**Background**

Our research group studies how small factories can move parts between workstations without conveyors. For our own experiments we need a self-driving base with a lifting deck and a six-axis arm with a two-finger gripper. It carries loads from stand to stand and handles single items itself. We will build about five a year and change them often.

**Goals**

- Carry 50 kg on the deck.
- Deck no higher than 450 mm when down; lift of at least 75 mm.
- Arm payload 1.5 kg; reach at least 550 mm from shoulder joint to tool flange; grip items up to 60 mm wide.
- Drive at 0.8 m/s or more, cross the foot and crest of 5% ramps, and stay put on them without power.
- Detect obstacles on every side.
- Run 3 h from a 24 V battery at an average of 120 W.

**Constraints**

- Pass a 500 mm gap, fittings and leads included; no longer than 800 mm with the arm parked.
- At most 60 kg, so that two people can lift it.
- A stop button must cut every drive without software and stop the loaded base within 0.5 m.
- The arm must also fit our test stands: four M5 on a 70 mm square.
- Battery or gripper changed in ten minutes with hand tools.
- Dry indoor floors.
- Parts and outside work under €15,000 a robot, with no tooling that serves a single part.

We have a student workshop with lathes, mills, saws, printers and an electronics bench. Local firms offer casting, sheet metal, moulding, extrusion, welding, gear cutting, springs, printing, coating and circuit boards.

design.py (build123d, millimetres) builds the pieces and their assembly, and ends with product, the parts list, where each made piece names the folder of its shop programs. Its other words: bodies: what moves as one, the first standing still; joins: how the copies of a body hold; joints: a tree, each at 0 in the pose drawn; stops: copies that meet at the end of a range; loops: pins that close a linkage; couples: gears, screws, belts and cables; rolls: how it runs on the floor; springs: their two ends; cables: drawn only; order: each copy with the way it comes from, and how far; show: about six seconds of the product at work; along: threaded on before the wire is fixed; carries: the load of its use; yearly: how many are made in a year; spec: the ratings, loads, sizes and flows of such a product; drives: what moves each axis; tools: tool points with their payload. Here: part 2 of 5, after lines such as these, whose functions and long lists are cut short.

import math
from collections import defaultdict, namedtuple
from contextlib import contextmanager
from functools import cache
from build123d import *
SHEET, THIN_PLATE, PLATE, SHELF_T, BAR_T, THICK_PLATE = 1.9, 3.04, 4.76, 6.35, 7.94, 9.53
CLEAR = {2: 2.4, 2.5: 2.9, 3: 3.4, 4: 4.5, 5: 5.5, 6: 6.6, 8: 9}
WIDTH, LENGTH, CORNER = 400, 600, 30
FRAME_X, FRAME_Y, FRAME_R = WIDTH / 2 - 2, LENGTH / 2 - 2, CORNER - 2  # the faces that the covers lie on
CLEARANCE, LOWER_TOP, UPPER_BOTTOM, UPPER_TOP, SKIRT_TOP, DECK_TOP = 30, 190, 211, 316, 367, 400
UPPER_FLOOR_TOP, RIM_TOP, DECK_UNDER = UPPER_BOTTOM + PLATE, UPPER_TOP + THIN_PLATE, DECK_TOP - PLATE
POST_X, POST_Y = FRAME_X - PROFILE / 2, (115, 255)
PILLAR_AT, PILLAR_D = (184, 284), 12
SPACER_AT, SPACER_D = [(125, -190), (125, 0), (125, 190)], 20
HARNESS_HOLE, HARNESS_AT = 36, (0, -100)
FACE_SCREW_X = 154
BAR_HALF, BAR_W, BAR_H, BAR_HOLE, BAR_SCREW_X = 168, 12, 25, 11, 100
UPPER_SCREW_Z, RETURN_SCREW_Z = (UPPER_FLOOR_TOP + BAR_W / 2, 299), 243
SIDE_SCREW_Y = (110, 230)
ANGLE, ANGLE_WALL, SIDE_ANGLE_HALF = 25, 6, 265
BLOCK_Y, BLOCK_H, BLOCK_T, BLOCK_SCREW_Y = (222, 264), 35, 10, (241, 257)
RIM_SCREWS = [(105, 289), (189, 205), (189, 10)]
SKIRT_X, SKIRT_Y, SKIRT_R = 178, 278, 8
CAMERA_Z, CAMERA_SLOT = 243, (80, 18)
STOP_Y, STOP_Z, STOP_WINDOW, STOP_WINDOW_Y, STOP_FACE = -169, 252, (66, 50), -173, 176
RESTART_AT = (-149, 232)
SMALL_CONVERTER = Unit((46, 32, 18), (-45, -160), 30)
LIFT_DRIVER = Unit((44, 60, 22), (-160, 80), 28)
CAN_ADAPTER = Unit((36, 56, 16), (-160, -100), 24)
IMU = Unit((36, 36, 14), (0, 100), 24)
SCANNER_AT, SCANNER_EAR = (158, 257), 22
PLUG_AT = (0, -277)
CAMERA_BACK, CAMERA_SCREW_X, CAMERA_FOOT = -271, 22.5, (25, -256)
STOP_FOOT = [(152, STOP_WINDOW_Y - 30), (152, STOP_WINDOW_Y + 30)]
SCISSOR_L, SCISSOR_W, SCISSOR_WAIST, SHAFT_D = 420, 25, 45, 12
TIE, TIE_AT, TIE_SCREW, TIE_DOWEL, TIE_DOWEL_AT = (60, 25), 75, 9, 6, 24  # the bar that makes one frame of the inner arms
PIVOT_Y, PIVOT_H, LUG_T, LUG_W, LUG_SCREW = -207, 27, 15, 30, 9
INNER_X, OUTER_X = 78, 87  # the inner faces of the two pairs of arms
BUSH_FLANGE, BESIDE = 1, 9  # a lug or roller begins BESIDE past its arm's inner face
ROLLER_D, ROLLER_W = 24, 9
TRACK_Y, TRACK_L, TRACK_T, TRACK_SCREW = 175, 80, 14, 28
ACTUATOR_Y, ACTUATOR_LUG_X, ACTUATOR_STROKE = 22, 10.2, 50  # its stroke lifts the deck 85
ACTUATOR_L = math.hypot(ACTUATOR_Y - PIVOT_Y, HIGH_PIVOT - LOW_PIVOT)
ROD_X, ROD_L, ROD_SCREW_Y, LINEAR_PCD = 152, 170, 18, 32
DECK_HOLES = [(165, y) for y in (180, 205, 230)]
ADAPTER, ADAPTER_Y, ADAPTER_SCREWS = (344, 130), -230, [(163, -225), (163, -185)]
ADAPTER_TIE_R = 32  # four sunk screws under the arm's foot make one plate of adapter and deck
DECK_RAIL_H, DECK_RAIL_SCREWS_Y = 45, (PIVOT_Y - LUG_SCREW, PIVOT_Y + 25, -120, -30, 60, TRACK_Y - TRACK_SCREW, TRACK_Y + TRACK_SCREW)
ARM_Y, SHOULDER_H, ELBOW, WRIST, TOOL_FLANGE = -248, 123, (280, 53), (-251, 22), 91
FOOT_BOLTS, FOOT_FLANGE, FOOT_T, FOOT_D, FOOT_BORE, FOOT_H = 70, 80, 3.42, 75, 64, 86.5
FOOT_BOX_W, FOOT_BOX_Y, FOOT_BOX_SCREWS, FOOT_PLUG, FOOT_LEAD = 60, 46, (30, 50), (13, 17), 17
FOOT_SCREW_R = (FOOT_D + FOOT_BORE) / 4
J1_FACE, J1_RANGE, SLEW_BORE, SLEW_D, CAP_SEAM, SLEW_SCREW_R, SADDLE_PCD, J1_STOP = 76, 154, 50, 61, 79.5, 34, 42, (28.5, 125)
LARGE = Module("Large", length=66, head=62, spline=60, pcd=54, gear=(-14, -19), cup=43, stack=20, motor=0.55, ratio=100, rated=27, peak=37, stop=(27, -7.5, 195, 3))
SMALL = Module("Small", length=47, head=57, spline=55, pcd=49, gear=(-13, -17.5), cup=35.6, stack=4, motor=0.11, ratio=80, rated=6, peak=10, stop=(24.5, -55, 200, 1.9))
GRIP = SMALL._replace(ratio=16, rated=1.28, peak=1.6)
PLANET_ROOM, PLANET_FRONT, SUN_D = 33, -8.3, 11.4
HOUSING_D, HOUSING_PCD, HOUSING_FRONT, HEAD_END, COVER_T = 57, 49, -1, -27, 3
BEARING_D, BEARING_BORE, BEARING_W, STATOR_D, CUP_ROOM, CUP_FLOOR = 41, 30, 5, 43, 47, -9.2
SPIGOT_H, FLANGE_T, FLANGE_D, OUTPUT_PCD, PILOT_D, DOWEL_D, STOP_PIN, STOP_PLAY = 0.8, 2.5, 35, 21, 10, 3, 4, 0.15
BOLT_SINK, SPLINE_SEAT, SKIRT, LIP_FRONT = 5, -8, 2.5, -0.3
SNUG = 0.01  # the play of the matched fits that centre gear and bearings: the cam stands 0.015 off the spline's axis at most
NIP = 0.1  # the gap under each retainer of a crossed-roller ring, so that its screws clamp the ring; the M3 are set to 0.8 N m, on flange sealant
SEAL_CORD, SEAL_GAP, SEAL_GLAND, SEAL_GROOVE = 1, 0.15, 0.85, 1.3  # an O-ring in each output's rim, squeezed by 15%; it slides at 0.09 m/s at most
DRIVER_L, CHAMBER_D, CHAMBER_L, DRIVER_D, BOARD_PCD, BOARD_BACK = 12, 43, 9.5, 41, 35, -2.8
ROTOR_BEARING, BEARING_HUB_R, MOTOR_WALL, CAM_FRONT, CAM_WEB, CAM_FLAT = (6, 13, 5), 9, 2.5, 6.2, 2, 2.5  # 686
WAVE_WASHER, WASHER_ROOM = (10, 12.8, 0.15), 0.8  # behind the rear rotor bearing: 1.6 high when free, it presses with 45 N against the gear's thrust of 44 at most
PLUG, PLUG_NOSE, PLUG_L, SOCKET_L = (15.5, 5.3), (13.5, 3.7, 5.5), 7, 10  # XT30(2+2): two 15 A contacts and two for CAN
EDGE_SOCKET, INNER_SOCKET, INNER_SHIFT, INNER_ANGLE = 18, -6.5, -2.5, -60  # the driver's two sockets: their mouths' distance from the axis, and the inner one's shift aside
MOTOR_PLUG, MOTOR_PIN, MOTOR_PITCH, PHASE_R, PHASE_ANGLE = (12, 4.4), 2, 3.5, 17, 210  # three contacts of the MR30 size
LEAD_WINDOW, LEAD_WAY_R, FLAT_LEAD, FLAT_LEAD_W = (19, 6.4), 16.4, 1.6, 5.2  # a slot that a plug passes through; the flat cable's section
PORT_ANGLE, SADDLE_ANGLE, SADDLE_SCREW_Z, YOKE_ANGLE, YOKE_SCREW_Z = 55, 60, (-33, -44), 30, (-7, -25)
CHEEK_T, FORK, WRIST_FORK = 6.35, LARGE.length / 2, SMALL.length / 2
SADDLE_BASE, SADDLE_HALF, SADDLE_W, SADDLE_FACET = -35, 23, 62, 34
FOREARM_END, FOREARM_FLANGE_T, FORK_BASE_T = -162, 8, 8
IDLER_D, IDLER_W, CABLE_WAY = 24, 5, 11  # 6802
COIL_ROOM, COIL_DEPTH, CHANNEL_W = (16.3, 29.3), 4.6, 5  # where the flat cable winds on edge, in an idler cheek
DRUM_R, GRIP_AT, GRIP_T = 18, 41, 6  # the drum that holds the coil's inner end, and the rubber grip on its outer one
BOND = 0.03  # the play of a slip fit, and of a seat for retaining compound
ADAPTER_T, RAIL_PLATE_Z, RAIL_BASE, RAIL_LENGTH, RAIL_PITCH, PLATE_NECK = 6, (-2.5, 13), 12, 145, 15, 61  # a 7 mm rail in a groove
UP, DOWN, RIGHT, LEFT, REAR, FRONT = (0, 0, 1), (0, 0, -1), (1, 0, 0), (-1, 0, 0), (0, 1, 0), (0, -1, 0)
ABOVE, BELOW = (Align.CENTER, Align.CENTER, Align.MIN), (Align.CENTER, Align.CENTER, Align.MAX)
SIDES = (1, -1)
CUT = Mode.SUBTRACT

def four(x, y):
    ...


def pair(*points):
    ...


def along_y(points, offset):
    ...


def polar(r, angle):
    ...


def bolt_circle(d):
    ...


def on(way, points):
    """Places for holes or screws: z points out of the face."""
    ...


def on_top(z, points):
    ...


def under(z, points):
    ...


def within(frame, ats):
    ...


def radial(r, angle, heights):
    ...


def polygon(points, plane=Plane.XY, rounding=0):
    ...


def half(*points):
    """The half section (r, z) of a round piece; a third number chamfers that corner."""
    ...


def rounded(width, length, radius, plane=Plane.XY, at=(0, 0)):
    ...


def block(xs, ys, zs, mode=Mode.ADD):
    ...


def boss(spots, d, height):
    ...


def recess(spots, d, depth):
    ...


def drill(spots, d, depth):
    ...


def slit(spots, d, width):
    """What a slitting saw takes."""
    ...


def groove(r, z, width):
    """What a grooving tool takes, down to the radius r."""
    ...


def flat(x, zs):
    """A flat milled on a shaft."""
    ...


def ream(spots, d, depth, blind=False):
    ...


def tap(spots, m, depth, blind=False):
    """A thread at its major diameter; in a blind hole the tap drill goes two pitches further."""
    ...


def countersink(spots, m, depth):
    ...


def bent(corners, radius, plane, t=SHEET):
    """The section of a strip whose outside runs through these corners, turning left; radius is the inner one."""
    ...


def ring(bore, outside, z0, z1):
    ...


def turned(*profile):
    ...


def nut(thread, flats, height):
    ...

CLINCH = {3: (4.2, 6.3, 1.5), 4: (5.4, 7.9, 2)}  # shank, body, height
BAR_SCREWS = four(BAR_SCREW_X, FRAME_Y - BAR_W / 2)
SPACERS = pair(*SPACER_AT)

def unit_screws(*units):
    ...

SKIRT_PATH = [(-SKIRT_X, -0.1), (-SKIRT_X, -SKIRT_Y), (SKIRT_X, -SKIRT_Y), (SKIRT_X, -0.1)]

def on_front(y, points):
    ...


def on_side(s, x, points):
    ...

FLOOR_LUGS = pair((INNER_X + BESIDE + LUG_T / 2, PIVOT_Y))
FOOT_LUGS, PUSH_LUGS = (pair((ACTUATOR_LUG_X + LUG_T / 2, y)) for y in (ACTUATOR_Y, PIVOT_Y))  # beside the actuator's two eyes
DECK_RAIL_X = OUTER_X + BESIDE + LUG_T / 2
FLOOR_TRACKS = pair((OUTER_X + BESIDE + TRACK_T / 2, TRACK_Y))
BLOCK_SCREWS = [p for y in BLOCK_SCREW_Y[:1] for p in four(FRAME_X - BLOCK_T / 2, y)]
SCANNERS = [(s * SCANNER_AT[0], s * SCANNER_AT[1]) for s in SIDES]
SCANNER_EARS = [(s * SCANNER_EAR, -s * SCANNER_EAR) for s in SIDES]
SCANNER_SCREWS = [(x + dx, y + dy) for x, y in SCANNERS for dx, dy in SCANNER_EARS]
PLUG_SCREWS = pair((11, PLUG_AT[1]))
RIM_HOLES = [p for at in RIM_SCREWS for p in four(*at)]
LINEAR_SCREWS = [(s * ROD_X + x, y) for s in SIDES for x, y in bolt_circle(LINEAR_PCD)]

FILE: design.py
@cache
def make_upper_floor():
    with BuildPart() as plate:
        with BuildSketch():
            RectangleRounded(2 * FRAME_X, 2 * FRAME_Y, FRAME_R)
            with Locations(HARNESS_AT):
                Circle(HARNESS_HOLE / 2, mode=CUT)
            with Locations(*SCANNERS):
                Circle(23.5, mode=CUT)
            with Locations(PLUG_AT):
                Rectangle(11, 6, mode=CUT)
        extrude(amount=PLATE)
        drill(under(0, SPACERS + four(*PILLAR_AT)), CLEAR[6], PLATE)
        drill(under(0, BAR_SCREWS + along_y(FLOOR_LUGS + FOOT_LUGS, LUG_SCREW) + along_y(FLOOR_TRACKS, TRACK_SCREW)), CLEAR[5], PLATE)
        countersink(under(0, BLOCK_SCREWS), 4, PLATE)
        tap(on_top(PLATE, unit_screws(LIFT_DRIVER, CAN_ADAPTER, IMU, SMALL_CONVERTER) + STOP_FOOT + pair(CAMERA_FOOT)), 4, PLATE)
        tap(on_top(PLATE, SCANNER_SCREWS + PLUG_SCREWS), 3, PLATE)
    return plate.part


@cache
def make_tier_spacer():
    height = UPPER_BOTTOM - LOWER_TOP
    return turned((CLEAR[6] / 2, 0), (SPACER_D / 2, 0, 0.5), (SPACER_D / 2, height, 0.5), (CLEAR[6] / 2, height))


@cache
def make_cover_block():
    """Takes a side cover's and an end cover's screw; tapped through, so that it serves at all four corners."""
    with BuildPart() as part:
        block((-BLOCK_T / 2, BLOCK_T / 2), BLOCK_Y, (0, BLOCK_H))
        tap(on_side(1, BLOCK_T / 2, [(SIDE_SCREW_Y[1], BAR_W / 2), (POST_Y[1], RETURN_SCREW_Z - UPPER_FLOOR_TOP)]), 5, BLOCK_T)
        tap(under(0, [(0, BLOCK_SCREW_Y[0])]), 4, 11, blind=True)
    return part.part


def cover_angle(half_length, face_holes, top_holes):
    """Hangs under the rim plate: its corner is the x axis, its legs run to +y and -z."""
    with BuildPart() as angle:
        extrude(polygon([(0, 0), (0, -ANGLE), (ANGLE_WALL, -ANGLE), (ANGLE_WALL, -ANGLE_WALL), (ANGLE, -ANGLE_WALL), (ANGLE, 0)], Plane.YZ), half_length, both=True)
        tap(on_front(0, [(x, UPPER_SCREW_Z[1] - UPPER_TOP) for x in face_holes]), 5, ANGLE_WALL)
        tap(on_top(0, pair(*top_holes)), 4, ANGLE_WALL)
    return angle.part


@cache
def make_end_angle():
    return cover_angle(BAR_HALF, (-FACE_SCREW_X, 0, FACE_SCREW_X), [(x, FRAME_Y - y) for x, y in RIM_SCREWS[:1]])


@cache
def make_side_angle():
    return cover_angle(SIDE_ANGLE_HALF, [s * y for y in (*SIDE_SCREW_Y, POST_Y[1]) for s in SIDES], [(y, FRAME_X - x) for x, y in RIM_SCREWS[1:]])


@cache
def make_rim_plate():
    with BuildPart() as rim:
        with BuildSketch():
            RectangleRounded(WIDTH, LENGTH, CORNER)
            RectangleRounded(2 * SKIRT_X - 14, 2 * SKIRT_Y - 14, 6, mode=CUT)
            with Locations(*pair((ROD_X + 6, 0))):  # ears for the lift's linear bearings
                RectangleRounded(60, 70, 12)
        extrude(amount=THIN_PLATE)
        drill(on_top(THIN_PLATE, four(*PILLAR_AT)), CLEAR[6], THIN_PLATE)
        drill(on_top(THIN_PLATE, RIM_HOLES), CLEAR[4], THIN_PLATE)
        drill(on_top(THIN_PLATE, pair((ROD_X, 0))), 15, THIN_PLATE)
        drill(on_top(THIN_PLATE, LINEAR_SCREWS), CLINCH[4][0], THIN_PLATE)
    return rim.part


@cache
def make_skirt_half():
    with BuildPart() as skirt:
        extrude(bent(SKIRT_PATH, SKIRT_R - SHEET, Plane.XY), SKIRT_TOP - RIM_TOP, dir=UP)
    return skirt.part


@cache
def make_scanner():
    """Hangs head down through the upper floor."""
    with BuildPart() as scanner:
        revolve(half((0, -23.5), (23, -23.5, 1.5), (23, -17), (22, -17), (22, -10), (23, -10), (23, 0), (25, 0), (25, 18, 1.5), (0, 18)), Axis.Z)
        with BuildSketch():
            SlotCenterToCenter(2 * math.sqrt(2) * SCANNER_EAR, 9, rotation=-45)
        extrude(amount=3.5)
        recess(on_top(3.5, SCANNER_EARS), CLEAR[3], 3.5)
    return scanner.part


@cache
def make_service_plug():
    with BuildPart() as plug:
        extrude(rounded(29, 8, 3), 2)
        block((-5.2, 5.2), (-2.7, 2.7), (-13, 10))
        recess(on_top(2, pair((PLUG_SCREWS[0][0], 0))), CLEAR[3], 2)
    return plug.part


@cache
def make_depth_camera():
    """z = 0 is its back, with two M3 at 45."""
    with BuildPart() as camera:
        with BuildSketch():
            SlotOverall(90, 25)
        extrude(amount=25)
        for x, d in ((-29, 8), (-11, 11), (21, 8), (33, 7)):
            recess(on_top(25, [(x, 0)]), d, 1)
        recess(under(0, pair((CAMERA_SCREW_X, 0))), 3, 4)
    return camera.part


CAMERA_PATH, CAMERA_BRACKET_W = [(CAMERA_BACK, CAMERA_Z - UPPER_FLOOR_TOP + 10), (CAMERA_BACK, 0), (CAMERA_FOOT[1] + 9, 0)], 66
STOP_PATH, STOP_BRACKET_W = [(STOP_FOOT[0][0] - 9, 0), (STOP_FACE, 0), (STOP_FACE, 72)], 104


@cache
def make_camera_bracket():
    with BuildPart() as bracket:
        extrude(bent(CAMERA_PATH, SHEET, Plane.YZ), CAMERA_BRACKET_W / 2, both=True)
        drill(on_top(SHEET, pair(CAMERA_FOOT)), CLEAR[4], SHEET)
        drill(on_front(CAMERA_BACK, pair((CAMERA_SCREW_X, CAMERA_Z - UPPER_FLOOR_TOP))), CLEAR[3], SHEET)
    return bracket.part


@cache
def make_stop_bracket():
    with BuildPart() as bracket:
        extrude(bent(STOP_PATH, THIN_PLATE, Plane.XZ.offset(-STOP_WINDOW_Y - 14), THIN_PLATE), STOP_BRACKET_W / 2, both=True)
        drill(on_top(THIN_PLATE, STOP_FOOT), CLEAR[4], THIN_PLATE)
        drill(on_side(1, STOP_FACE, [(STOP_Y, STOP_Z - UPPER_FLOOR_TOP)]), 16.2, THIN_PLATE)
        drill(on_side(1, STOP_FACE, [(RESTART_AT[0], RESTART_AT[1] - UPPER_FLOOR_TOP)]), 7.2, THIN_PLATE)
    return bracket.part


@cache
def make_stop_button():
    with BuildPart() as button:
        with BuildSketch(Plane.XZ):
            with BuildLine():
                Polyline((0, 20), (0, -28), (7, -28), (7, -14), (8, -14), (8, 0), (10, 0), (10, 4), (6, 4), (6, 12), (13.5, 12), (13.5, 16))
                ThreePointArc((13.5, 16), (8, 18.8), (0, 20))
            make_face()
        revolve(axis=Axis.Z)
    return button.part


@cache
def make_stop_button_nut():
    return nut(16, 19, 4)


@cache
def make_restart_button():
    return turned((0, -16), (3.5, -16), (3.5, 0), (5, 0), (5, 2), (2.2, 2), (2.2, 13), (3.6, 13), (3.6, 18, 0.6), (0, 18))


@cache
def make_restart_button_nut():
    return nut(7, 10, 2)


# ---------------------------------------------------------------- lift
def lug_blank():
    Box(LUG_T, LUG_W, PIVOT_H + SHAFT_D, align=ABOVE)
    tap(under(0, along_y([(0, 0)], LUG_SCREW)), 5, 13, blind=True)


def lug():
    with BuildPart() as part:
        lug_blank()
        ream(on_side(1, LUG_T / 2, [(0, PIVOT_H)]), SHAFT_D + 0.03, LUG_T)
    return part.part


@cache
def make_lug():
    return lug()


@cache
def make_actuator_lug():
    return lug()


@cache
def make_thrust_lug():
    """Screwed under the deck beforehand, it comes down over the deck shaft beside the actuator's eye"""
    r, top = SHAFT_D / 2 + 0.05, PIVOT_H + SHAFT_D
    with BuildPart() as part:
        lug_blank()
        with BuildSketch(Plane.YZ):
            with Locations((0, PIVOT_H)):
                Circle(r)
            Polygon((-r, PIVOT_H), (r, PIVOT_H), (r, top - 3), (r + 1.5, top), (-r - 1.5, top), (-r, top - 3), align=None)
        extrude(amount=LUG_T, both=True, mode=CUT)
    return part.part


GROOVE = PIVOT_H - ROLLER_D / 2 - 0.05, PIVOT_H + ROLLER_D / 2 + 0.05
DECK_RAIL_Y = PIVOT_Y - LUG_W / 2, TRACK_Y + TRACK_L / 2


def deck_rail(s):
    """A beam under the deck, drawn upside down: the deck shaft runs through its front end, and a roller in a groove at its rear, which opens toward -s * x."""
    with BuildPart() as rail:
        block((-LUG_T / 2, LUG_T / 2), DECK_RAIL_Y, (0, DECK_RAIL_H))
        extrude(rounded(2 * TRACK_L, GROOVE[1] - GROOVE[0], 8, Plane.YZ.offset(s * (ROLLER_W + 1 - LUG_T / 2)), (DECK_RAIL_Y[1], PIVOT_H)), LUG_T, dir=(-s, 0, 0), mode=CUT)
        ream(on_side(-s, LUG_T / 2, [(PIVOT_Y, PIVOT_H)]), SHAFT_D + 0.03, LUG_T)
        tap(under(0, [(0, y) for y in DECK_RAIL_SCREWS_Y]), 5, 10, blind=True)
    return rail.part


@cache
def make_right_deck_rail():
    return deck_rail(-1)


@cache
def make_left_deck_rail():
    return deck_rail(1)


@cache
def make_roller_track():
    """Open toward -x."""
    with BuildPart() as track:
        Box(TRACK_T, TRACK_L, PIVOT_H + ROLLER_D / 2 + 6, align=ABOVE)
        block((-TRACK_T, ROLLER_W + 1 - TRACK_T / 2), (-TRACK_L, TRACK_L), GROOVE, CUT)
        tap(under(0, along_y([(0, 0)], TRACK_SCREW)), 5, 10, blind=True)
    return track.part


PIVOT_EYE, MIDDLE_EYE, ROLLER_EYE = -SCISSOR_L / 2, 0, SCISSOR_L / 2
INNER_BUSHES, OUTER_BUSHES = (PIVOT_EYE,), (PIVOT_EYE, MIDDLE_EYE)


def fixed_eyes(bushes):
    return [x for x in (PIVOT_EYE, MIDDLE_EYE, ROLLER_EYE) if x not in bushes]


def arm_edge(x):
    return (SCISSOR_WAIST - (SCISSOR_WAIST - SCISSOR_W) * abs(x) / ROLLER_EYE) / 2


def tie_holes(offset):
    return [(TIE_AT + s * offset, 0) for s in SIDES]


def scissor_arm(bushes):
    """Deepest at its middle. It swings on its bushes; in its other eyes a set screw holds the shaft."""
    with BuildPart() as arm:
        with BuildSketch():
            SlotCenterToCenter(SCISSOR_L, SCISSOR_W)
            Polygon(*[(s * x, s * arm_edge(x)) for s in SIDES for x in (ROLLER_EYE, MIDDLE_EYE, PIVOT_EYE)], align=None)
        extrude(amount=BAR_T)
        ream(on_top(BAR_T, [(x, 0) for x in bushes]), 14, BAR_T)
        ream(on_top(BAR_T, [(x, 0) for x in fixed_eyes(bushes)]), SHAFT_D + 0.03, BAR_T)
        for x in fixed_eyes(bushes):
            tap(on(REAR, [(x, arm_edge(x) + 0.1, BAR_T / 2)]), 4, arm_edge(x) - 4.4)
    return arm.part


@cache
def make_inner_scissor_arm():
    with BuildPart() as arm:
        add(scissor_arm(INNER_BUSHES))
        countersink(on_top(BAR_T, tie_holes(TIE_SCREW)), 6, BAR_T)
        ream(under(0, tie_holes(TIE_DOWEL_AT)), TIE_DOWEL + 0.03, BAR_T)
    return arm.part


@cache
def make_tie_bar():
    """Screwed and dowelled between the inner arms, so that both sides of the lift rise together"""
    with BuildPart() as bar:
        with Locations((TIE_AT, 0)):
            Box(*TIE, 2 * INNER_X)
        tap(on_top(INNER_X, tie_holes(TIE_SCREW)) + under(-INNER_X, tie_holes(TIE_SCREW)), 6, 14, blind=True)
        ream(on_top(INNER_X, tie_holes(TIE_DOWEL_AT)) + under(-INNER_X, tie_holes(TIE_DOWEL_AT)), TIE_DOWEL - 0.02, 9, blind=True)
    return bar.part


@cache
def make_outer_scissor_arm():
    return scissor_arm(OUTER_BUSHES)


@cache
def make_pivot_bush():
    bore = SHAFT_D / 2 + 0.025
    return turned((bore, -6), (7.025, -6, 0.3), (7.025, 0), (10, 0), (10, BUSH_FLANGE), (bore, BUSH_FLANGE))


SHAFT_HALF = {"deck": OUTER_X + BESIDE + LUG_T + 14, "floor": INNER_X + BESIDE + LUG_T + 12, "centre": OUTER_X + BESIDE + 12,
              "roller": OUTER_X + BESIDE + ROLLER_W + 0.5, "actuator": ACTUATOR_LUG_X + LUG_T + 12}


def shaft(length):
    return turned((0, -length / 2), (SHAFT_D / 2, -length / 2, 0.6), (SHAFT_D / 2, length / 2, 0.6), (0, length / 2))


@cache
def make_deck_shaft():
    return shaft(2 * SHAFT_HALF["deck"])


@cache
def make_floor_shaft():
    return shaft(2 * SHAFT_HALF["floor"])


@cache
def make_centre_shaft():
    return shaft(2 * SHAFT_HALF["centre"])


@cache
def make_roller_shaft():
    return shaft(2 * SHAFT_HALF["roller"])


@cache
def make_roller_spacer():
    """Keeps an upper roller out in its rail's groove"""
    length = OUTER_X + BESIDE - INNER_X - BAR_T - 0.1
    return turned((SHAFT_D / 2 + 0.1, 0), (9, 0, 0.3), (9, length, 0.3), (SHAFT_D / 2 + 0.1, length))


@cache
def make_actuator_pin():
    return shaft(2 * SHAFT_HALF["actuator"])


@cache
def make_lift_rod():
    return shaft(ROD_L)


@cache
def make_shaft_collar():
    """Its own clamp screw is left off"""
    with BuildPart() as collar:
        revolve(half((SHAFT_D / 2, 0), (14, 0, 0.6), (14, 11, 0.6), (SHAFT_D / 2, 11)), Axis.Z)
        block((0, 15), (-0.6, 0.6), (0, 11), CUT)
    return collar.part


@cache
def make_roller():
    return turned((SHAFT_D / 2 + 0.05, 0), (ROLLER_D / 2, 0, 0.5), (ROLLER_D / 2, ROLLER_W, 0.5), (SHAFT_D / 2 + 0.05, ROLLER_W))


@cache
def make_actuator_body():
    """z runs from the rear eye to the rod's eye; the pins lie along x."""
    with BuildPart() as body:
        extrude(rounded(48, 24, 11.9, Plane.YZ.rotated((90, 0, 0)), (12, 0)), ACTUATOR_LUG_X - 0.2, both=True)
        extrude(rounded(78, 40, 12, Plane.XY.offset(23), (19, 0)), 32)
        extrude(rounded(32, 32, 8, Plane.XY.offset(55)), ACTUATOR_L - 55 - 40)
        boss(on_top(55, [(38, 0)]), 38, 80)
        recess(on_top(ACTUATOR_L - 40, [(0, 0)]), 20.1, 142)
        recess(on_side(1, ACTUATOR_LUG_X, [(0, 0)]), SHAFT_D + 0.05, 2 * ACTUATOR_LUG_X)
    return body.part


@cache
def make_actuator_rod():
    with BuildPart() as rod:
        revolve(half((0, -182), (10, -182), (10, 12, 2), (0, 12)), Axis.Z)
        recess(on_side(1, 11, [(0, 0)]), SHAFT_D + 0.05, 22)
    return rod.part


@cache
def make_linear_bearing():
    """LMF12UU."""
    with BuildPart() as bearing:
        revolve(half((6.02, 0), (21, 0), (21, 6), (10.5, 6), (10.5, 30, 0.5), (6.02, 30)), Axis.Z)
        recess(on_top(6, bolt_circle(LINEAR_PCD)), CLEAR[4], 6)
    return bearing.part


@cache
def make_rod_holder():
    """SHF12, flange up. Its own clamp screw is left off"""
    with BuildPart() as holder:
        extrude(rounded(22, 47, 8), -7)
        boss(under(0, [(0, 0)]), 25, 13)
        recess(on_top(0, [(0, 0)]), SHAFT_D, 13)
        block((0, 13), (-0.6, 0.6), (-13, 0), CUT)
        recess(on_top(0, along_y([(0, 0)], ROD_SCREW_Y)), CLEAR[5], 7)
    return holder.part


THRUST_SCREWS, DECK_SCREWS = along_y(PUSH_LUGS, LUG_SCREW), pair(*[(DECK_RAIL_X, y) for y in DECK_RAIL_SCREWS_Y])
ADAPTER_TIES = [(x, ARM_Y + y) for x, y in (polar(ADAPTER_TIE_R, 90 * k) for k in range(4))]
FOOT_SCREWS = [(x, ARM_Y + y) for x, y in four(FOOT_BOLTS / 2, FOOT_BOLTS / 2)]


@cache
def make_deck():
    with BuildPart() as deck:
        extrude(rounded(WIDTH, LENGTH, CORNER), PLATE)
        drill(on_top(PLATE, pair(*DECK_HOLES)), 12, PLATE)
        drill(on_top(PLATE, pair((183, -240), (183, -220))), CLEAR[6], PLATE)
        countersink(on_top(PLATE, THRUST_SCREWS + DECK_SCREWS + four(ROD_X, ROD_SCREW_Y)), 5, PLATE)
        tap(on_top(PLATE, ADAPTER_TIES), 5, PLATE)
        drill(on_top(PLATE, pair(*ADAPTER_SCREWS)), CLEAR[5], PLATE)
    return deck.part


@cache
def make_adapter_plate():
    with BuildPart() as plate:
        extrude(rounded(*ADAPTER, 1, at=(0, ADAPTER_Y)), THICK_PLATE)
        drill(on_top(THICK_PLATE, pair(*ADAPTER_SCREWS)), CLEAR[5], THICK_PLATE)
        countersink(on_top(THICK_PLATE, ADAPTER_TIES), 5, THICK_PLATE)
        tap(on_top(THICK_PLATE, FOOT_SCREWS), 5, THICK_PLATE)  # the arm's foot: four M5 on 70 x 70
    return plate.part


# ---------------------------------------------------------------- joint modules
OUTPUT_SCREWS, DOWEL_AT, HOUSING_SCREWS = bolt_circle(OUTPUT_PCD), (OUTPUT_PCD / 2, 0), bolt_circle(HOUSING_PCD)
BOARD_SCREWS, PHASE_AT = [(0, s * BOARD_PCD / 2) for s in SIDES], Rot(0, 0, PHASE_ANGLE) * Pos(PHASE_R, 0) * Rot(0, 0, 90)
HOUSING_R, BEARING_BACK, PLUG_Z = HOUSING_D / 2, -FLANGE_T - BEARING_W, BOARD_BACK - PLUG[1] / 2
DASH_ANGLES, DASH_CUTTER, DASH_DEPTH, DASH_W, DASH_Z = [22.5 + 45 * k for k in range(8)], 40, 0.7, 1.5, {"front": -11, "rear": 8}
NOTCHES = [(0, PLUG[0] + 0.8, CHAMBER_L + BOARD_BACK + 0.4), (INNER_ANGLE, FLAT_LEAD_W + 0.4, 2.8)]  # in the driver housing's rim, for a plug and for a flat cable: angle, width, depth


def rear_face(size):
    return 1 + COVER_T - size.length


def motor_end(size):
    return rear_face(size) + DRIVER_L


def spline_screws(size):
    """Those that hold a module's front together; the small one's other four are the long bolts that fix it."""
    return [polar(size.pcd / 2, a) for a in (DASH_ANGLES if size == LARGE else (90, 270))]


def dashes(z):
    """A ring of short slots."""
    slit(on_top(z + DASH_W, [polar(HOUSING_R - DASH_DEPTH + DASH_CUTTER / 2, a) for a in DASH_ANGLES]), DASH_CUTTER, DASH_W)


def stop_slot(z, r, first, sweep, depth):
    """A stop pin meets its ends at the angles first and first + sweep."""
    short = math.degrees(STOP_PLAY / r)
    with BuildSketch(Plane.XY.offset(z)) as slot:
        SlotArc(Edge.make_circle(r, start_angle=first + short, end_angle=first + sweep - short), STOP_PIN + 2 * STOP_PLAY)
    extrude(slot.sketch, depth, dir=DOWN, mode=CUT)


def seal_groove(rim, z):
    groove(rim + SEAL_GAP - SEAL_GLAND, z, SEAL_GROOVE)


def o_ring(rim):
    """Drawn free, round the groove in a rim of this radius."""
    with BuildPart() as part:
        Torus(rim - SEAL_CORD / 4, SEAL_CORD / 2)
    return part.part


def lip_radius(size):
    return size.pcd / 2 - 3.2


def bearing_housing(size, bore):
    """Its lip clamps the output bearing and is the seal's running face; its skirt centres the spline and the motor housing."""
    lip, outside, spline, seat, end = FLANGE_D / 2 + SEAL_GAP, size.head / 2, (size.spline + SNUG) / 2, (BEARING_D + SNUG) / 2, size.gear[1] - SKIRT
    revolve(half((lip, LIP_FRONT, 0.3), (lip_radius(size), LIP_FRONT), (lip_radius(size), HOUSING_FRONT), (outside, HOUSING_FRONT, 0.5), (outside, end, 0.3), (spline, end, 0.3),
                 (spline, size.gear[0] + NIP), *bore, (seat, -FLANGE_T), (lip, -FLANGE_T)), Axis.Z)
    stop_slot(HOUSING_FRONT, *size.stop)


def sunk_bolts(face, points, seat, end):
    drill(on_top(face, points), 6, face - seat)
    drill(on_top(face, points), CLEAR[3], face - end)


@cache
def make_large_bearing_housing():
    with BuildPart() as housing:
        bearing_housing(LARGE, [(CUP_ROOM / 2, LARGE.gear[0] + NIP, 0.3), (CUP_ROOM / 2, BEARING_BACK + 2 * NIP), ((BEARING_D + SNUG) / 2, BEARING_BACK + 2 * NIP, 0.3)])
        sunk_bolts(HOUSING_FRONT, spline_screws(LARGE), SPLINE_SEAT, LARGE.gear[0])
    return housing.part


@cache
def make_small_bearing_housing():
    with BuildPart() as housing:
        bearing_housing(SMALL, [((BEARING_D + SNUG) / 2, SMALL.gear[0] + NIP, 0.4)])
        dashes(DASH_Z["front"])
        sunk_bolts(HOUSING_FRONT, spline_screws(SMALL) + HOUSING_SCREWS, HOUSING_FRONT - BOLT_SINK, SMALL.gear[0])
        tap(radial(HOUSING_R, YOKE_ANGLE, YOKE_SCREW_Z[:1]), 4, 8.5)
    return housing.part


def bearing_hub(lip, mouth, play):
    """The inside of a rotor bearing's seat, from its mouth to its lip, which is 1 thick."""
    seat, inner, past = (ROTOR_BEARING[1] + play) / 2, 5.3, math.copysign(1, lip - mouth)
    return [(seat, mouth, 0.3), (seat, lip), (inner, lip), (inner, lip + past)]


def motor_housing(size, head):
    """A cup for the stator; the front rotor bearing sits in its floor, true to its spigot, and the spline is screwed to it."""
    front, end, spigot, bore = size.gear[1], motor_end(size), size.spline / 2, (STATOR_D + BOND) / 2
    lip = front - MOTOR_WALL + ROTOR_BEARING[2]
    revolve(half((BEARING_HUB_R, lip + 1, 0.3), (BEARING_HUB_R, front), (spigot, front, 0.3), (spigot, front - SKIRT - 0.1), (size.head / 2, front - SKIRT - 0.1, 0.3), *head,
                 (HOUSING_R, end, 0.3), (bore, end, 0.4), (bore, front - MOTOR_WALL), *bearing_hub(lip, front - MOTOR_WALL, SNUG / 2)), Axis.Z)
    tap(on_top(front, spline_screws(size)), 3, 5.8, blind=True)


@cache
def make_large_motor_housing():
    with BuildPart() as housing:
        motor_housing(LARGE, [(LARGE.head / 2, HEAD_END, 0.5), (HOUSING_R, HEAD_END)])
        tap(within(Rot(0, 0, PORT_ANGLE), under(motor_end(LARGE), HOUSING_SCREWS)), 3, 6, blind=True)
        for angle, heights in ((SADDLE_ANGLE, SADDLE_SCREW_Z), (-SADDLE_ANGLE, SADDLE_SCREW_Z), (180, SADDLE_SCREW_Z[:1])):
            tap(radial(HOUSING_R, angle, heights), 4, 8.5)
    return housing.part


@cache
def make_small_motor_housing():
    with BuildPart() as housing:
        motor_housing(SMALL, [])
        drill(on_top(SMALL.gear[1], HOUSING_SCREWS), CLEAR[3], SMALL.gear[1] - motor_end(SMALL))
        tap(radial(HOUSING_R, YOKE_ANGLE, YOKE_SCREW_Z[1:]), 4, 8.5)
    return housing.part

def driver_housing(rear, notches):
    """Closes the motor with the rear rotor bearing, which slides in its seat, and holds the driver in a chamber behind it; z = 0 is the module's rear face."""
    spigot, wall, mouth = (STATOR_D - SNUG) / 2, DRIVER_L + 1, CHAMBER_L + 1 + ROTOR_BEARING[2]
    revolve(half(*rear, (HOUSING_R, DRIVER_L, 0.3), (spigot, DRIVER_L), (spigot, wall, 0.3), (BEARING_HUB_R, wall), (BEARING_HUB_R, mouth, 0.3),
                 *bearing_hub(CHAMBER_L + 1, mouth, 0.02), (CHAMBER_D / 2, CHAMBER_L)), Axis.Z)
    for angle, width, depth in notches:
        with Locations(Rot(0, 0, angle) * Pos(HOUSING_PCD / 2, 0, depth)):
            Box(14, width, depth + ADAPTER_T, align=BELOW, mode=CUT)
    with BuildSketch(Plane.XY.offset(CHAMBER_L)) as window:  # the motor's plug stands in it, and clocks the stator while its compound sets
        with Locations(PHASE_AT):
            SlotOverall(MOTOR_PLUG[0] + 0.4, MOTOR_PLUG[1] + 0.4)
    extrude(window.sketch, wall - CHAMBER_L, dir=UP, mode=CUT)
    dashes(DASH_Z["rear"])
    tap(on_top(wall, BOARD_SCREWS), 2, wall - CHAMBER_L)


@cache
def make_driver_housing():
    with BuildPart() as housing:
        driver_housing([(CHAMBER_D / 2, 0, 0.4), (HOUSING_R, 0, 0.3)], NOTCHES)
        drill(under(0, HOUSING_SCREWS), CLEAR[3], DRIVER_L)
    return housing.part


@cache
def make_wave_washer():
    """Three waves and a gap; drawn 0.2 into the bearing that it presses."""
    (bore, outside, t), rise = WAVE_WASHER, WASHER_ROOM + 0.2 - WAVE_WASHER[2]
    with BuildPart() as washer:
        for angle in range(30, 376, 15):
            z = rise * (1 - math.cos(math.radians(3 * angle))) / 2
            with BuildSketch(Plane(origin=(*polar((bore + outside) / 4, angle), z + t / 2), x_dir=(*polar(1, angle), 0), z_dir=(*polar(1, angle - 90), 0))):
                Rectangle((outside - bore) / 2, t)
        loft(ruled=True)
    return washer.part


@cache
def make_output_seal():
    return o_ring(FLANGE_D / 2)


@cache
def make_output_bearing_outer():
    return ring(35.2, BEARING_D, BEARING_BACK, -FLANGE_T)


@cache
def make_output_bearing_inner():
    return ring(BEARING_BORE, 35.1, BEARING_BACK, -FLANGE_T)


@cache
def make_large_bearing_spacer():
    """The spline presses it on the output bearing's outer ring."""
    outside, inside = CUP_ROOM / 2 - BOND, LARGE.cup / 2 + 0.5
    return turned((19, BEARING_BACK), (outside, BEARING_BACK, 0.3), (outside, LARGE.gear[0]), (inside, LARGE.gear[0]), (inside, -10), (19, -8.2))


@cache
def make_small_bearing_spacer():
    outside, inside = BEARING_D / 2 - BOND, SMALL.cup / 2 + 0.5
    return turned((inside, BEARING_BACK), (outside, BEARING_BACK, 0.3), (outside, SMALL.gear[0], 0.3), (inside, SMALL.gear[0]))


def circular_spline(size):
    with BuildPart() as spline:
        add(ring(size.cup + 0.2, size.spline, *size.gear[::-1]))
        recess(on_top(size.gear[0], spline_screws(size) + HOUSING_SCREWS * (size == SMALL)), CLEAR[3], size.gear[0] - size.gear[1])
    return spline.part


HUB_FACE_Z, HUB_SHOULDER = -FLANGE_T - NIP, 17.3
OUTPUT_HUB = [(PILOT_D / 2, HUB_FACE_Z), ((BEARING_BORE - SNUG) / 2, HUB_FACE_Z, 0.3), ((BEARING_BORE - SNUG) / 2, BEARING_BACK), (HUB_SHOULDER, BEARING_BACK)]


def hub_holes(floor):
    recess(on_top(-FLANGE_T, OUTPUT_SCREWS), 4, -FLANGE_T - floor)
    recess(on_top(-FLANGE_T, [DOWEL_AT]), DOWEL_D, 3)


def flexspline(size):
    """A thin cup on a hub, which carries the output bearing's inner ring."""
    r, end = size.cup / 2, size.gear[1] + 0.3
    knee = CUP_FLOOR - (r - HUB_SHOULDER) / 2
    with BuildPart() as cup:
        revolve(half(*OUTPUT_HUB, (HUB_SHOULDER, CUP_FLOOR + 0.5), (r, knee + 0.5), (r, end), (r - 0.6, end), (r - 0.6, knee), (HUB_SHOULDER - 0.6, CUP_FLOOR), (PILOT_D / 2, CUP_FLOOR)), Axis.Z)
        hub_holes(CUP_FLOOR)
    return cup.part


def gear_input(size, *rim):
    """Screwed on the shaft's flat against the rotor bearing; its web runs 0.7 over the motor's hub."""
    z, bore = size.gear[1], (ROTOR_BEARING[0] + SNUG) / 2
    boss_end, front = z - MOTOR_WALL + ROTOR_BEARING[2], z + CAM_FRONT
    with BuildPart() as part:
        revolve(half((bore, boss_end), (4, boss_end), (4, front - CAM_WEB), *rim, (CLEAR[3] / 2, front), (CLEAR[3] / 2, front - 0.8), (bore, front - 0.8)), Axis.Z)
        block((CAM_FLAT + BOND / 2, 3.3), (-2, 2), (boss_end + 0.05, front - 0.8))
    return part.part


def wave_generator(size):
    """The cam with its thin bearing, drawn round; it is dished over the motor's hub."""
    z, r, dish = size.gear[1], size.cup / 2 - 0.7, BEARING_HUB_R + 0.6
    return gear_input(size, (dish, z + CAM_FRONT - CAM_WEB), (dish, z + 0.3), (r, z + 0.3), (r, z + CAM_FRONT))


SUN_FRONT = GRIP.gear[1] + CAM_FRONT


@cache
def make_gripper_sun_gear():
    return gear_input(GRIP, (SUN_D / 2, SUN_FRONT - CAM_WEB), (SUN_D / 2, SUN_FRONT))


@cache
def make_gripper_ring_gear():
    """Its flange takes a small circular spline's place; its toothed rim serves both stages."""
    with BuildPart() as gear:
        add(circular_spline(SMALL))
        add(ring(PLANET_ROOM, GRIP.cup + 0.8, GRIP.gear[1], PLANET_FRONT - 0.3))
    return gear.part


@cache
def make_gripper_planet_carrier():
    """The output hub with both stages of planets, drawn as one round body."""
    r, sun, end = PLANET_ROOM / 2 - 0.1, SUN_D / 2 + 0.1, SUN_FRONT - CAM_WEB
    with BuildPart() as carrier:
        revolve(half(*OUTPUT_HUB, (HUB_SHOULDER, PLANET_FRONT), (r, PLANET_FRONT), (r, end), (sun, end), (sun, SUN_FRONT + 0.2), (3.3, SUN_FRONT + 0.2), (3.3, PLANET_FRONT), (PILOT_D / 2, PLANET_FRONT)), Axis.Z)
        hub_holes(PLANET_FRONT)
    return carrier.part


def motor_span(size):
    """The stator's two ends, and those of its iron."""
    top, end = size.gear[1] - MOTOR_WALL, motor_end(size) + 1
    return top, end, (top + end + WASHER_ROOM + size.stack) / 2, (top + end + WASHER_ROOM - size.stack) / 2


def stator(size):
    top, end, iron_top, iron_end = motor_span(size)
    return turned((13, iron_top), (14, iron_top), (14, top - 0.6), (20, top - 0.6), (20, top), (STATOR_D / 2, top), (STATOR_D / 2, end), (20, end), (20, end + 0.6), (14, end + 0.6), (14, iron_end), (13, iron_end))


def rotor(size):
    return ring(16, 25.4, *motor_span(size)[:1:-1])


def rotor_seats(size):
    """The faces of the two rotor bearings that the shaft's shoulders meet."""
    return size.gear[1] - MOTOR_WALL, rear_face(size) + CHAMBER_L + 1 + WASHER_ROOM + ROTOR_BEARING[2]


def rotor_shaft(size):
    (front, back), tip = rotor_seats(size), size.gear[1] + CAM_FRONT - 1
    journal, body, tail = ROTOR_BEARING[0] / 2 + 0.003, (16 - BOND) / 2, back - ROTOR_BEARING[2] - WASHER_ROOM
    with BuildPart() as part:
        revolve(half((0, tip), (journal, tip, 0.3), (journal, front), (4, front), (4, front - 0.5), (body, front - 0.5, 0.3), (body, back + 0.5, 0.3),
                     (4, back + 0.5), (4, back), (journal, back), (journal, tail, 0.3), (0, tail)), Axis.Z)
        flat(CAM_FLAT, (front + ROTOR_BEARING[2], tip))
        tap(on_top(tip, [(0, 0)]), 3, 6, blind=True)
    return part.part


@cache
def make_large_circular_spline():
    return circular_spline(LARGE)


@cache
def make_small_circular_spline():
    return circular_spline(SMALL)


@cache
def make_large_flexspline():
    return flexspline(LARGE)


@cache
def make_small_flexspline():
    return flexspline(SMALL)


@cache
def make_large_wave_generator():
    return wave_generator(LARGE)


@cache
def make_small_wave_generator():
    return wave_generator(SMALL)


@cache
def make_large_stator():
    return stator(LARGE)


@cache
def make_small_stator():
    return stator(SMALL)


@cache
def make_large_rotor():
    return rotor(LARGE)


@cache
def make_small_rotor():
    return rotor(SMALL)


@cache
def make_large_rotor_shaft():
    return rotor_shaft(LARGE)


@cache
def make_small_rotor_shaft():
    return rotor_shaft(SMALL)


@cache
def make_rotor_bearing_inner():
    return ring(ROTOR_BEARING[0], 8.2, 0, ROTOR_BEARING[2])


@cache
def make_rotor_bearing_outer():
    return ring(8.3, ROTOR_BEARING[1], 0, ROTOR_BEARING[2])


@cache
def make_encoder_magnet():
    """Magnetised across its diameter."""
    return turned((0, 0), (2, 0, 0.15), (2, 1, 0.15), (0, 1))


def socket_mouth(angle, r, shift=0):
    """On the driver; z points the way that the plug comes from."""
    return Rot(0, 0, angle) * Plane((r, shift, PLUG_Z), x_dir=REAR, z_dir=RIGHT).location


def plug_nose(plane=Plane.XY, play=0):
    """Two bevelled corners key it."""
    w, h, bevel = PLUG_NOSE[0] / 2 + play, PLUG_NOSE[1] / 2 + play, 1.2
    return polygon([(w, -h), (w, h), (bevel - w, h), (-w, h - bevel), (-w, bevel - h), (bevel - w, -h)], plane)


EDGE_MOUTH, INNER_MOUTH = socket_mouth(0, EDGE_SOCKET), socket_mouth(INNER_ANGLE, INNER_SOCKET, INNER_SHIFT)
BOARD_FRONT, WINDING_END, MOTOR_SOCKET_H = BOARD_BACK + 1.6, DRIVER_L + 1.6 - CHAMBER_L, 4.5
MOTOR_PINS = [(k * MOTOR_PITCH, 0) for k in (-1, 0, 1)]


@cache
def make_joint_driver():
    """Round servo board on two soldered spacers; z = 0 is the chamber's floor. The encoder chip and the MOSFETs face forward. On the rear are the encoder's backup cell,
    the two sockets of the 24 V and CAN chain, and the motor's socket, which its pins enter through the board."""
    with BuildPart() as board:
        boss(on_top(BOARD_FRONT, BOARD_SCREWS), 4, -BOARD_FRONT)
        boss(on_top(BOARD_BACK, [(0, 0)]), DRIVER_D, BOARD_FRONT - BOARD_BACK)
        block((-2.5, 2.5), (-2.5, 2.5), (BOARD_FRONT, BOARD_FRONT + 0.7))
        for x, y in [(x, y) for x in (10, 14) for y in (-4.5, 0, 4.5)]:
            block((x - 1.7, x + 1.7), (y - 2, y + 2), (BOARD_FRONT, BOARD_FRONT + 1))
        boss(under(BOARD_BACK, [(7, 12.5)]), 6.8, 2.1)
        for mouth in (EDGE_MOUTH, INNER_MOUTH):
            with Locations(mouth):
                Box(*PLUG, SOCKET_L, align=BELOW)
            extrude(plug_nose(Plane(mouth), 0.05), PLUG_NOSE[2], dir=-Plane(mouth).z_dir, mode=CUT)
        with Locations(PHASE_AT * Pos(0, 0, BOARD_BACK)):
            Box(*MOTOR_PLUG, MOTOR_SOCKET_H, align=BELOW)
        recess(within(PHASE_AT, on_top(BOARD_FRONT, MOTOR_PINS)), MOTOR_PIN, BOARD_FRONT - BOARD_BACK + MOTOR_SOCKET_H)
        recess(on_top(0, BOARD_SCREWS), CLEAR[2], -BOARD_BACK)
    return board.part


@cache
def make_motor_plug():
    """The three phases end in it, on the stator's rear windings, so that no lead lies loose by the rotor; z = 0 is the chamber's floor. The driver goes on to it as it goes into its chamber."""
    shoulder, tip, r = BOARD_FRONT + 0.2, BOARD_BACK - MOTOR_SOCKET_H + 0.5, MOTOR_PIN / 2
    with BuildPart() as plug:
        with BuildSketch(Plane.XY.offset(shoulder)):
            SlotOverall(*MOTOR_PLUG)
        extrude(amount=WINDING_END - shoulder)
        chamfer(plug.faces().sort_by(Axis.Z)[0].edges(), 0.5)
        with Locations(*MOTOR_PINS):
            add(turned((0, tip), (r, tip, 0.6), (r, shoulder), (0, shoulder)))
    return plug.part


PLUG_REACH, BOOT_L, WRIST_PLUG, WRIST_PLUG_H = HOUSING_R - EDGE_SOCKET, 10, (16, 12), 6


def plug_section(z):
    return rounded(PLUG[0], PLUG[1] - 0.1, 1, Plane.XY.offset(z))


def plug_body(length):
    extrude(plug_nose(), PLUG_NOSE[2], dir=DOWN)
    extrude(plug_section(0), length, dir=UP)


@cache
def make_inner_plug():
    with BuildPart() as plug:
        plug_body(PLUG_L)
    return plug.part


@cache
def make_edge_plug():
    """It reaches through the housing's notch, and is gripped by its moulded boot."""
    with BuildPart() as plug:
        plug_body(PLUG_REACH)
        loft([plug_section(PLUG_REACH), rounded(7, 6.6, 3, Plane.XY.offset(PLUG_REACH + BOOT_L))], ruled=True)
    return plug.part


@cache
def make_wrist_plug():
    """Its lead leaves at a right angle."""
    neck = 0.8
    with BuildPart() as plug:
        plug_body(PLUG_REACH + neck)
        with BuildSketch(Plane.XY.offset(PLUG_REACH + neck)):
            SlotOverall(*WRIST_PLUG)
        extrude(amount=WRIST_PLUG_H - neck)
        chamfer(plug.faces().sort_by(Axis.Z)[-1].edges(), 0.8)
    return plug.part


PILOT = PILOT_D / 2 - 0.015


@cache
def make_output_flange():
    """Between the flexspline's hub and the link; it clamps the bearing's inner ring, carries the seal and has a pilot on both faces."""
    with BuildPart() as flange:
        revolve(half((0, 2), (PILOT, 2, 0.4), (PILOT, 0), (FLANGE_D / 2, 0, 0.3), (FLANGE_D / 2, -FLANGE_T), (PILOT, -FLANGE_T), (PILOT, -FLANGE_T - 2, 0.4), (0, -FLANGE_T - 2)), Axis.Z)
        seal_groove(FLANGE_D / 2, -FLANGE_T / 2)
        drill(on_top(0, OUTPUT_SCREWS), CLEAR[4], FLANGE_T)
        ream(under(-FLANGE_T, [DOWEL_AT]), DOWEL_D + 0.03, FLANGE_T)
    return flange.part


def output_pattern(z, depth, sunk=True, stop=None):
    """The holes of a link that sits on an output flange, from its outer face at z; stop: where its stop pin stands."""
    ream(under(z - depth, [(0, 0)]), PILOT_D, depth)
    ream(under(z - depth, [DOWEL_AT]), DOWEL_D + 0.03, depth)
    countersink(on_top(z, OUTPUT_SCREWS), 4, depth) if sunk else drill(on_top(z, OUTPUT_SCREWS), CLEAR[4], depth)
    if stop:
        ream(under(z - depth, [stop]), STOP_PIN - 0.02, depth)


SPIGOT = [(CHAMBER_D / 2 - 0.03, SPIGOT_H, 0.3), (CHAMBER_D / 2 - 0.03, 0)]  # centres a cover in the driver's chamber
LEAD_HOLE, WRIST_STOP = polar(LEAD_WAY_R, INNER_ANGLE), polar(SMALL.stop[0], SMALL.stop[1] + SMALL.stop[2] / 2)
SPARE_SCREWS = [polar(HOUSING_PCD / 2, 90 * k) for k in range(4)]


def lead_window(z, angle=INNER_ANGLE, play=0):
    with BuildSketch(Plane.XY.offset(z)) as window:
        with Locations(polar(LEAD_WAY_R, angle)):
            SlotOverall(*(size - 2 * play for size in LEAD_WINDOW), rotation=angle + 90)
    return window.sketch


@cache
def make_idler_cover():
    """Its stub carries the fork's other cheek on a 6802. Sunk holes for a large module, tapped ones for a small, and a window for the flat cable and its plug."""
    stub = (15 - BOND) / 2
    with BuildPart() as cover:
        revolve(half((5, SPIGOT_H, 0.8), *SPIGOT, (HOUSING_R, 0), (HOUSING_R, -COVER_T, 0.5), (8.8, -COVER_T), (8.8, -COVER_T - 1), (stub, -COVER_T - 1), (stub, -COVER_T - 6, 0.4), (5, -COVER_T - 6, 0.8)), Axis.Z)
        countersink(under(-COVER_T, HOUSING_SCREWS), 3, COVER_T)
        tap(under(-COVER_T, SPARE_SCREWS), 3, COVER_T)
        extrude(lead_window(SPIGOT_H), COVER_T + SPIGOT_H, dir=DOWN, mode=CUT)
    return cover.part


@cache
def make_cable_drum():
    """On a large module's idler cover. Its tongue shuts the window and pinches the flat cable, which is folded there and bonded to the drum"""
    with BuildPart() as drum:
        add(ring(2 * COIL_ROOM[0] + 0.6, 2 * DRUM_R, -COVER_T - COIL_DEPTH - 0.6, -COVER_T))
        add(ring(IDLER_D, 2 * DRUM_R, -COVER_T - 0.8, -COVER_T))
        extrude(lead_window(0, play=0.2), COVER_T, dir=DOWN)
        with Locations(Rot(0, 0, INNER_ANGLE) * Pos(DRUM_R + FLAT_LEAD, 0)):
            Box(2 * FLAT_LEAD, FLAT_LEAD_W + 0.4, COVER_T, align=BELOW, mode=CUT)
    return drum.part


@cache
def make_cable_grip():
    """Drawn flat. It is wider than the spar's channel, which shuts its slit on the flat cable"""
    side, jaw, floor = CHANNEL_W / 2 + 0.15, FLAT_LEAD / 2, CABLE_WAY - FLAT_LEAD_W - 1.3
    with BuildPart() as grip:
        extrude(polygon([(-side, 0), (side, 0), (side, CABLE_WAY), (jaw, CABLE_WAY), (jaw, floor), (-jaw, floor), (-jaw, CABLE_WAY), (-side, CABLE_WAY)]), GRIP_T, dir=UP)
    return grip.part


@cache
def make_idler_bearing_inner():
    return ring(15, 17.9, 0, IDLER_W)


@cache
def make_idler_bearing_outer():
    return ring(18, IDLER_D, 0, IDLER_W)


# ---------------------------------------------------------------- foot and shoulder
FOOT_TUBE_SCREWS = [polar(FOOT_SCREW_R, 45 + 90 * k) for k in range(4)]
J1_CLOCK = 90 - INNER_ANGLE / 2 - PORT_ANGLE  # turns J1's two plugs toward the foot's sockets
J1_SCREWS = [polar(LARGE.pcd / 2, J1_CLOCK + a) for a in DASH_ANGLES]
SLEW_SCREWS, SADDLE_BOLTS, SADDLE_DOWEL = [polar(SLEW_SCREW_R, a) for a in DASH_ANGLES], bolt_circle(SADDLE_PCD), (0, SADDLE_PCD / 2)
J1_SLOT = J1_STOP[0], 90 + J1_STOP[1] - J1_RANGE, 2 * J1_RANGE, 2.5
FOOT_PLUGS, SOCKET_D, SOCKET_SEAT, FOOT_PLUG_L = pair(FOOT_PLUG), 12, 5, 23
SLEW_RACE, TURNTABLE = (SLEW_BORE + SLEW_D) / 4, SHOULDER_H + SADDLE_BASE - J1_FACE  # the bearing's pitch radius; the saddle's seat above J1's face
TURNTABLE_RIM, TURNTABLE_HUB, TURNTABLE_SEAL = SLEW_RACE - 0.25, BEARING_W - NIP, BEARING_W + FLANGE_T / 2


@cache
def make_foot_flange():
    with BuildPart() as flange:
        extrude(rounded(FOOT_FLANGE, FOOT_FLANGE / 2 + FOOT_BOX_Y, 2, at=(0, (FOOT_BOX_Y - FOOT_FLANGE / 2) / 2)), FOOT_T)
        recess(on_top(FOOT_T, [(0, 0)]), FOOT_BORE - 8, FOOT_T)
        drill(on_top(FOOT_T, four(FOOT_BOLTS / 2, FOOT_BOLTS / 2)), CLEAR[5], FOOT_T)
        countersink(under(0, FOOT_TUBE_SCREWS), 3, FOOT_T)
    return flange.part


@cache
def make_foot():
    """J1's gear is screwed under its web, and the slewing bearing sits on top."""
    seat, spline, relief, top = (SLEW_D + SNUG) / 2, (LARGE.spline + SNUG) / 2, J1_FACE - FLANGE_T - 0.5, CAP_SEAM - NIP
    web, skirt = J1_FACE + LARGE.gear[0], J1_FACE + LARGE.gear[1] - SKIRT
    with BuildPart() as foot:
        revolve(half((FOOT_BORE / 2, FOOT_T, 0.5), (FOOT_D / 2, FOOT_T), (FOOT_D / 2, top), (seat, top, 0.4), (seat, J1_FACE), (SLEW_RACE + 0.75, J1_FACE), (SLEW_RACE + 0.75, relief),
                     (CUP_ROOM / 2, relief), (CUP_ROOM / 2, web), (spline, web), (spline, skirt, 0.4), (FOOT_BORE / 2, skirt)), Axis.Z)
        sunk_bolts(J1_FACE, J1_SCREWS, J1_FACE + SPLINE_SEAT, web)
        tap(on_top(top, SLEW_SCREWS), 2.5, 7, blind=True)
        tap(under(FOOT_T, FOOT_TUBE_SCREWS), 3, 9, blind=True)
        tap(radial(FOOT_D / 2, 90, FOOT_BOX_SCREWS), 3, 8)
        drill(on(REAR, [(x, FOOT_D / 2, z) for x, z in FOOT_PLUGS]), FOOT_LEAD, 15)
    return foot.part


@cache
def make_slewing_bearing_outer():
    return ring(2 * SLEW_RACE + 0.05, SLEW_D, 0, BEARING_W)


@cache
def make_slewing_bearing_inner():
    return ring(SLEW_BORE, 2 * SLEW_RACE - 0.05, 0, BEARING_W)


@cache
def make_foot_cap():
    """Clamps the slewing bearing's outer ring, and is the seal's running face; the saddle's stop pin runs in its slot"""
    seat, lip, top = (SLEW_D + SNUG) / 2, TURNTABLE_RIM + SEAL_GAP, J1_FACE + BEARING_W
    with BuildPart() as cap:
        revolve(half((seat, CAP_SEAM, 0.3), (FOOT_D / 2, CAP_SEAM), (FOOT_D / 2, FOOT_H, 0.5), (lip, FOOT_H), (lip, top, 0.3), (seat, top)), Axis.Z)
        stop_slot(FOOT_H, *J1_SLOT)
        countersink(on_top(FOOT_H, SLEW_SCREWS), 2.5, FOOT_H - CAP_SEAM)
    return cap.part


@cache
def make_turntable_hub():
    """On J1's flexspline, in the slewing bearing's inner ring; its long pilot centres the flange and the saddle"""
    seat, shoulder, top = (SLEW_BORE - SNUG) / 2, TURNTABLE_RIM, TURNTABLE_HUB
    with BuildPart() as hub:
        revolve(half((0, TURNTABLE + 2), (PILOT, TURNTABLE + 2, 0.4), (PILOT, top), (seat, top, 0.4), (seat, 0), (shoulder, 0), (shoulder, HUB_FACE_Z, 0.3), (PILOT, HUB_FACE_Z),
                     (PILOT, -FLANGE_T - 2, 0.4), (0, -FLANGE_T - 2)), Axis.Z)
        countersink(on_top(top, OUTPUT_SCREWS), 4, top - HUB_FACE_Z)
        ream(under(HUB_FACE_Z, [DOWEL_AT]), DOWEL_D + 0.03, top - HUB_FACE_Z)
        ream(on_top(top, [SADDLE_DOWEL]), DOWEL_D - 0.02, top - HUB_FACE_Z)
        tap(on_top(top, SADDLE_BOLTS), 4, top - HUB_FACE_Z)
    return hub.part


@cache
def make_turntable_flange():
    """The saddle's bolts clamp it on the slewing bearing's inner ring"""
    rim, waist, step_z = TURNTABLE_RIM, SLEW_BORE / 2, BEARING_W + FLANGE_T
    with BuildPart() as flange:
        revolve(half((PILOT_D / 2, BEARING_W, 0.3), (rim, BEARING_W, 0.2), (rim, step_z, 0.2), (waist, step_z), (waist, TURNTABLE, 0.3), (PILOT_D / 2, TURNTABLE)), Axis.Z)
        seal_groove(rim, TURNTABLE_SEAL)
        drill(on_top(TURNTABLE, SADDLE_BOLTS), CLEAR[4], TURNTABLE - BEARING_W)
        ream(under(BEARING_W, [SADDLE_DOWEL]), DOWEL_D + 0.03, TURNTABLE - BEARING_W)
    return flange.part


@cache
def make_turntable_seal():
    return o_ring(TURNTABLE_RIM)


@cache
def make_foot_box():
    """The foot's connector housing."""
    with BuildPart() as box:
        for wall, mode in ((0, Mode.ADD), (3, CUT)):
            with BuildSketch(Plane.YZ) as side:
                Polygon((15, FOOT_T + wall / 2), (FOOT_BOX_Y - wall, FOOT_T + wall / 2), (FOOT_BOX_Y - wall, FOOT_H - 0.5 - wall), (15, FOOT_H - 0.5 - wall), align=None)
                fillet(side.vertices().group_by(Axis.X)[-1].sort_by(Axis.Y)[-1], 20 - wall)
            extrude(amount=FOOT_BOX_W / 2 - wall, both=True, mode=mode)
        boss(on(FRONT, [(0, FOOT_BOX_Y, z) for z in FOOT_BOX_SCREWS]), 9, 12)
        boss(on(FRONT, [(x, FOOT_BOX_Y, z) for x, z in FOOT_PLUGS]), SOCKET_D + 5, SOCKET_SEAT)
        recess(on_top(FOOT_H, [(0, 0)]), FOOT_D + 0.1, FOOT_H)
        block((-FOOT_BOX_W, FOOT_BOX_W), (0, 23.6), (0, FOOT_H), CUT)
        recess(on(REAR, [(0, FOOT_BOX_Y, z) for z in FOOT_BOX_SCREWS]), CLEAR[3], 12)
        recess(on(REAR, [(x, FOOT_BOX_Y, z) for x, z in FOOT_PLUGS]), SOCKET_D, SOCKET_SEAT)
    return box.part


# The small grommets are slit, to go round a cable once its plug has passed; their retaining lips are left off
@cache
def make_foot_grommet():
    return ring(FOOT_LEAD - 3, FOOT_LEAD + 0.5, -6, 0)


@cache
def make_flange_grommet():
    with BuildPart() as grommet:
        extrude(lead_window(0, play=-0.1), FOREARM_FLANGE_T, dir=DOWN)
        extrude(lead_window(0, play=1.2), FOREARM_FLANGE_T, dir=DOWN, mode=CUT)
    return grommet.part


@cache
def make_foot_socket():
    """Snaps in from inside the box, so that its lead's plug needn't pass."""
    r = SOCKET_D / 2
    return turned((0, -SOCKET_SEAT - 2), (r + 1.5, -SOCKET_SEAT - 2), (r + 1.5, -SOCKET_SEAT), (r, -SOCKET_SEAT), (r, 0), (r + 0.4, 0), (r - 0.3, 1.5), (4.05, 1.5), (4.05, -5), (0, -5))


@cache
def make_foot_plug():
    return turned((0, -5), (4, -5, 0.4), (4, 1.5), (6, 1.5), (6, 16, 0.5), (4.5, 16), (3.6, FOOT_PLUG_L), (0, FOOT_PLUG_L))


SADDLE_SEAT, SADDLE_STEP, SADDLE_NOTCH = 4, FORK + HEAD_END - 0.2, FORK + rear_face(LARGE) + CHAMBER_L  # the bolts' seat above its base; along J2, where the head and the plug begin


def saddle_screws():
    return [at for s in SIDES for at in radial(SADDLE_FACET, s * SADDLE_ANGLE - 90, [FORK + z for z in SADDLE_SCREW_Z])]
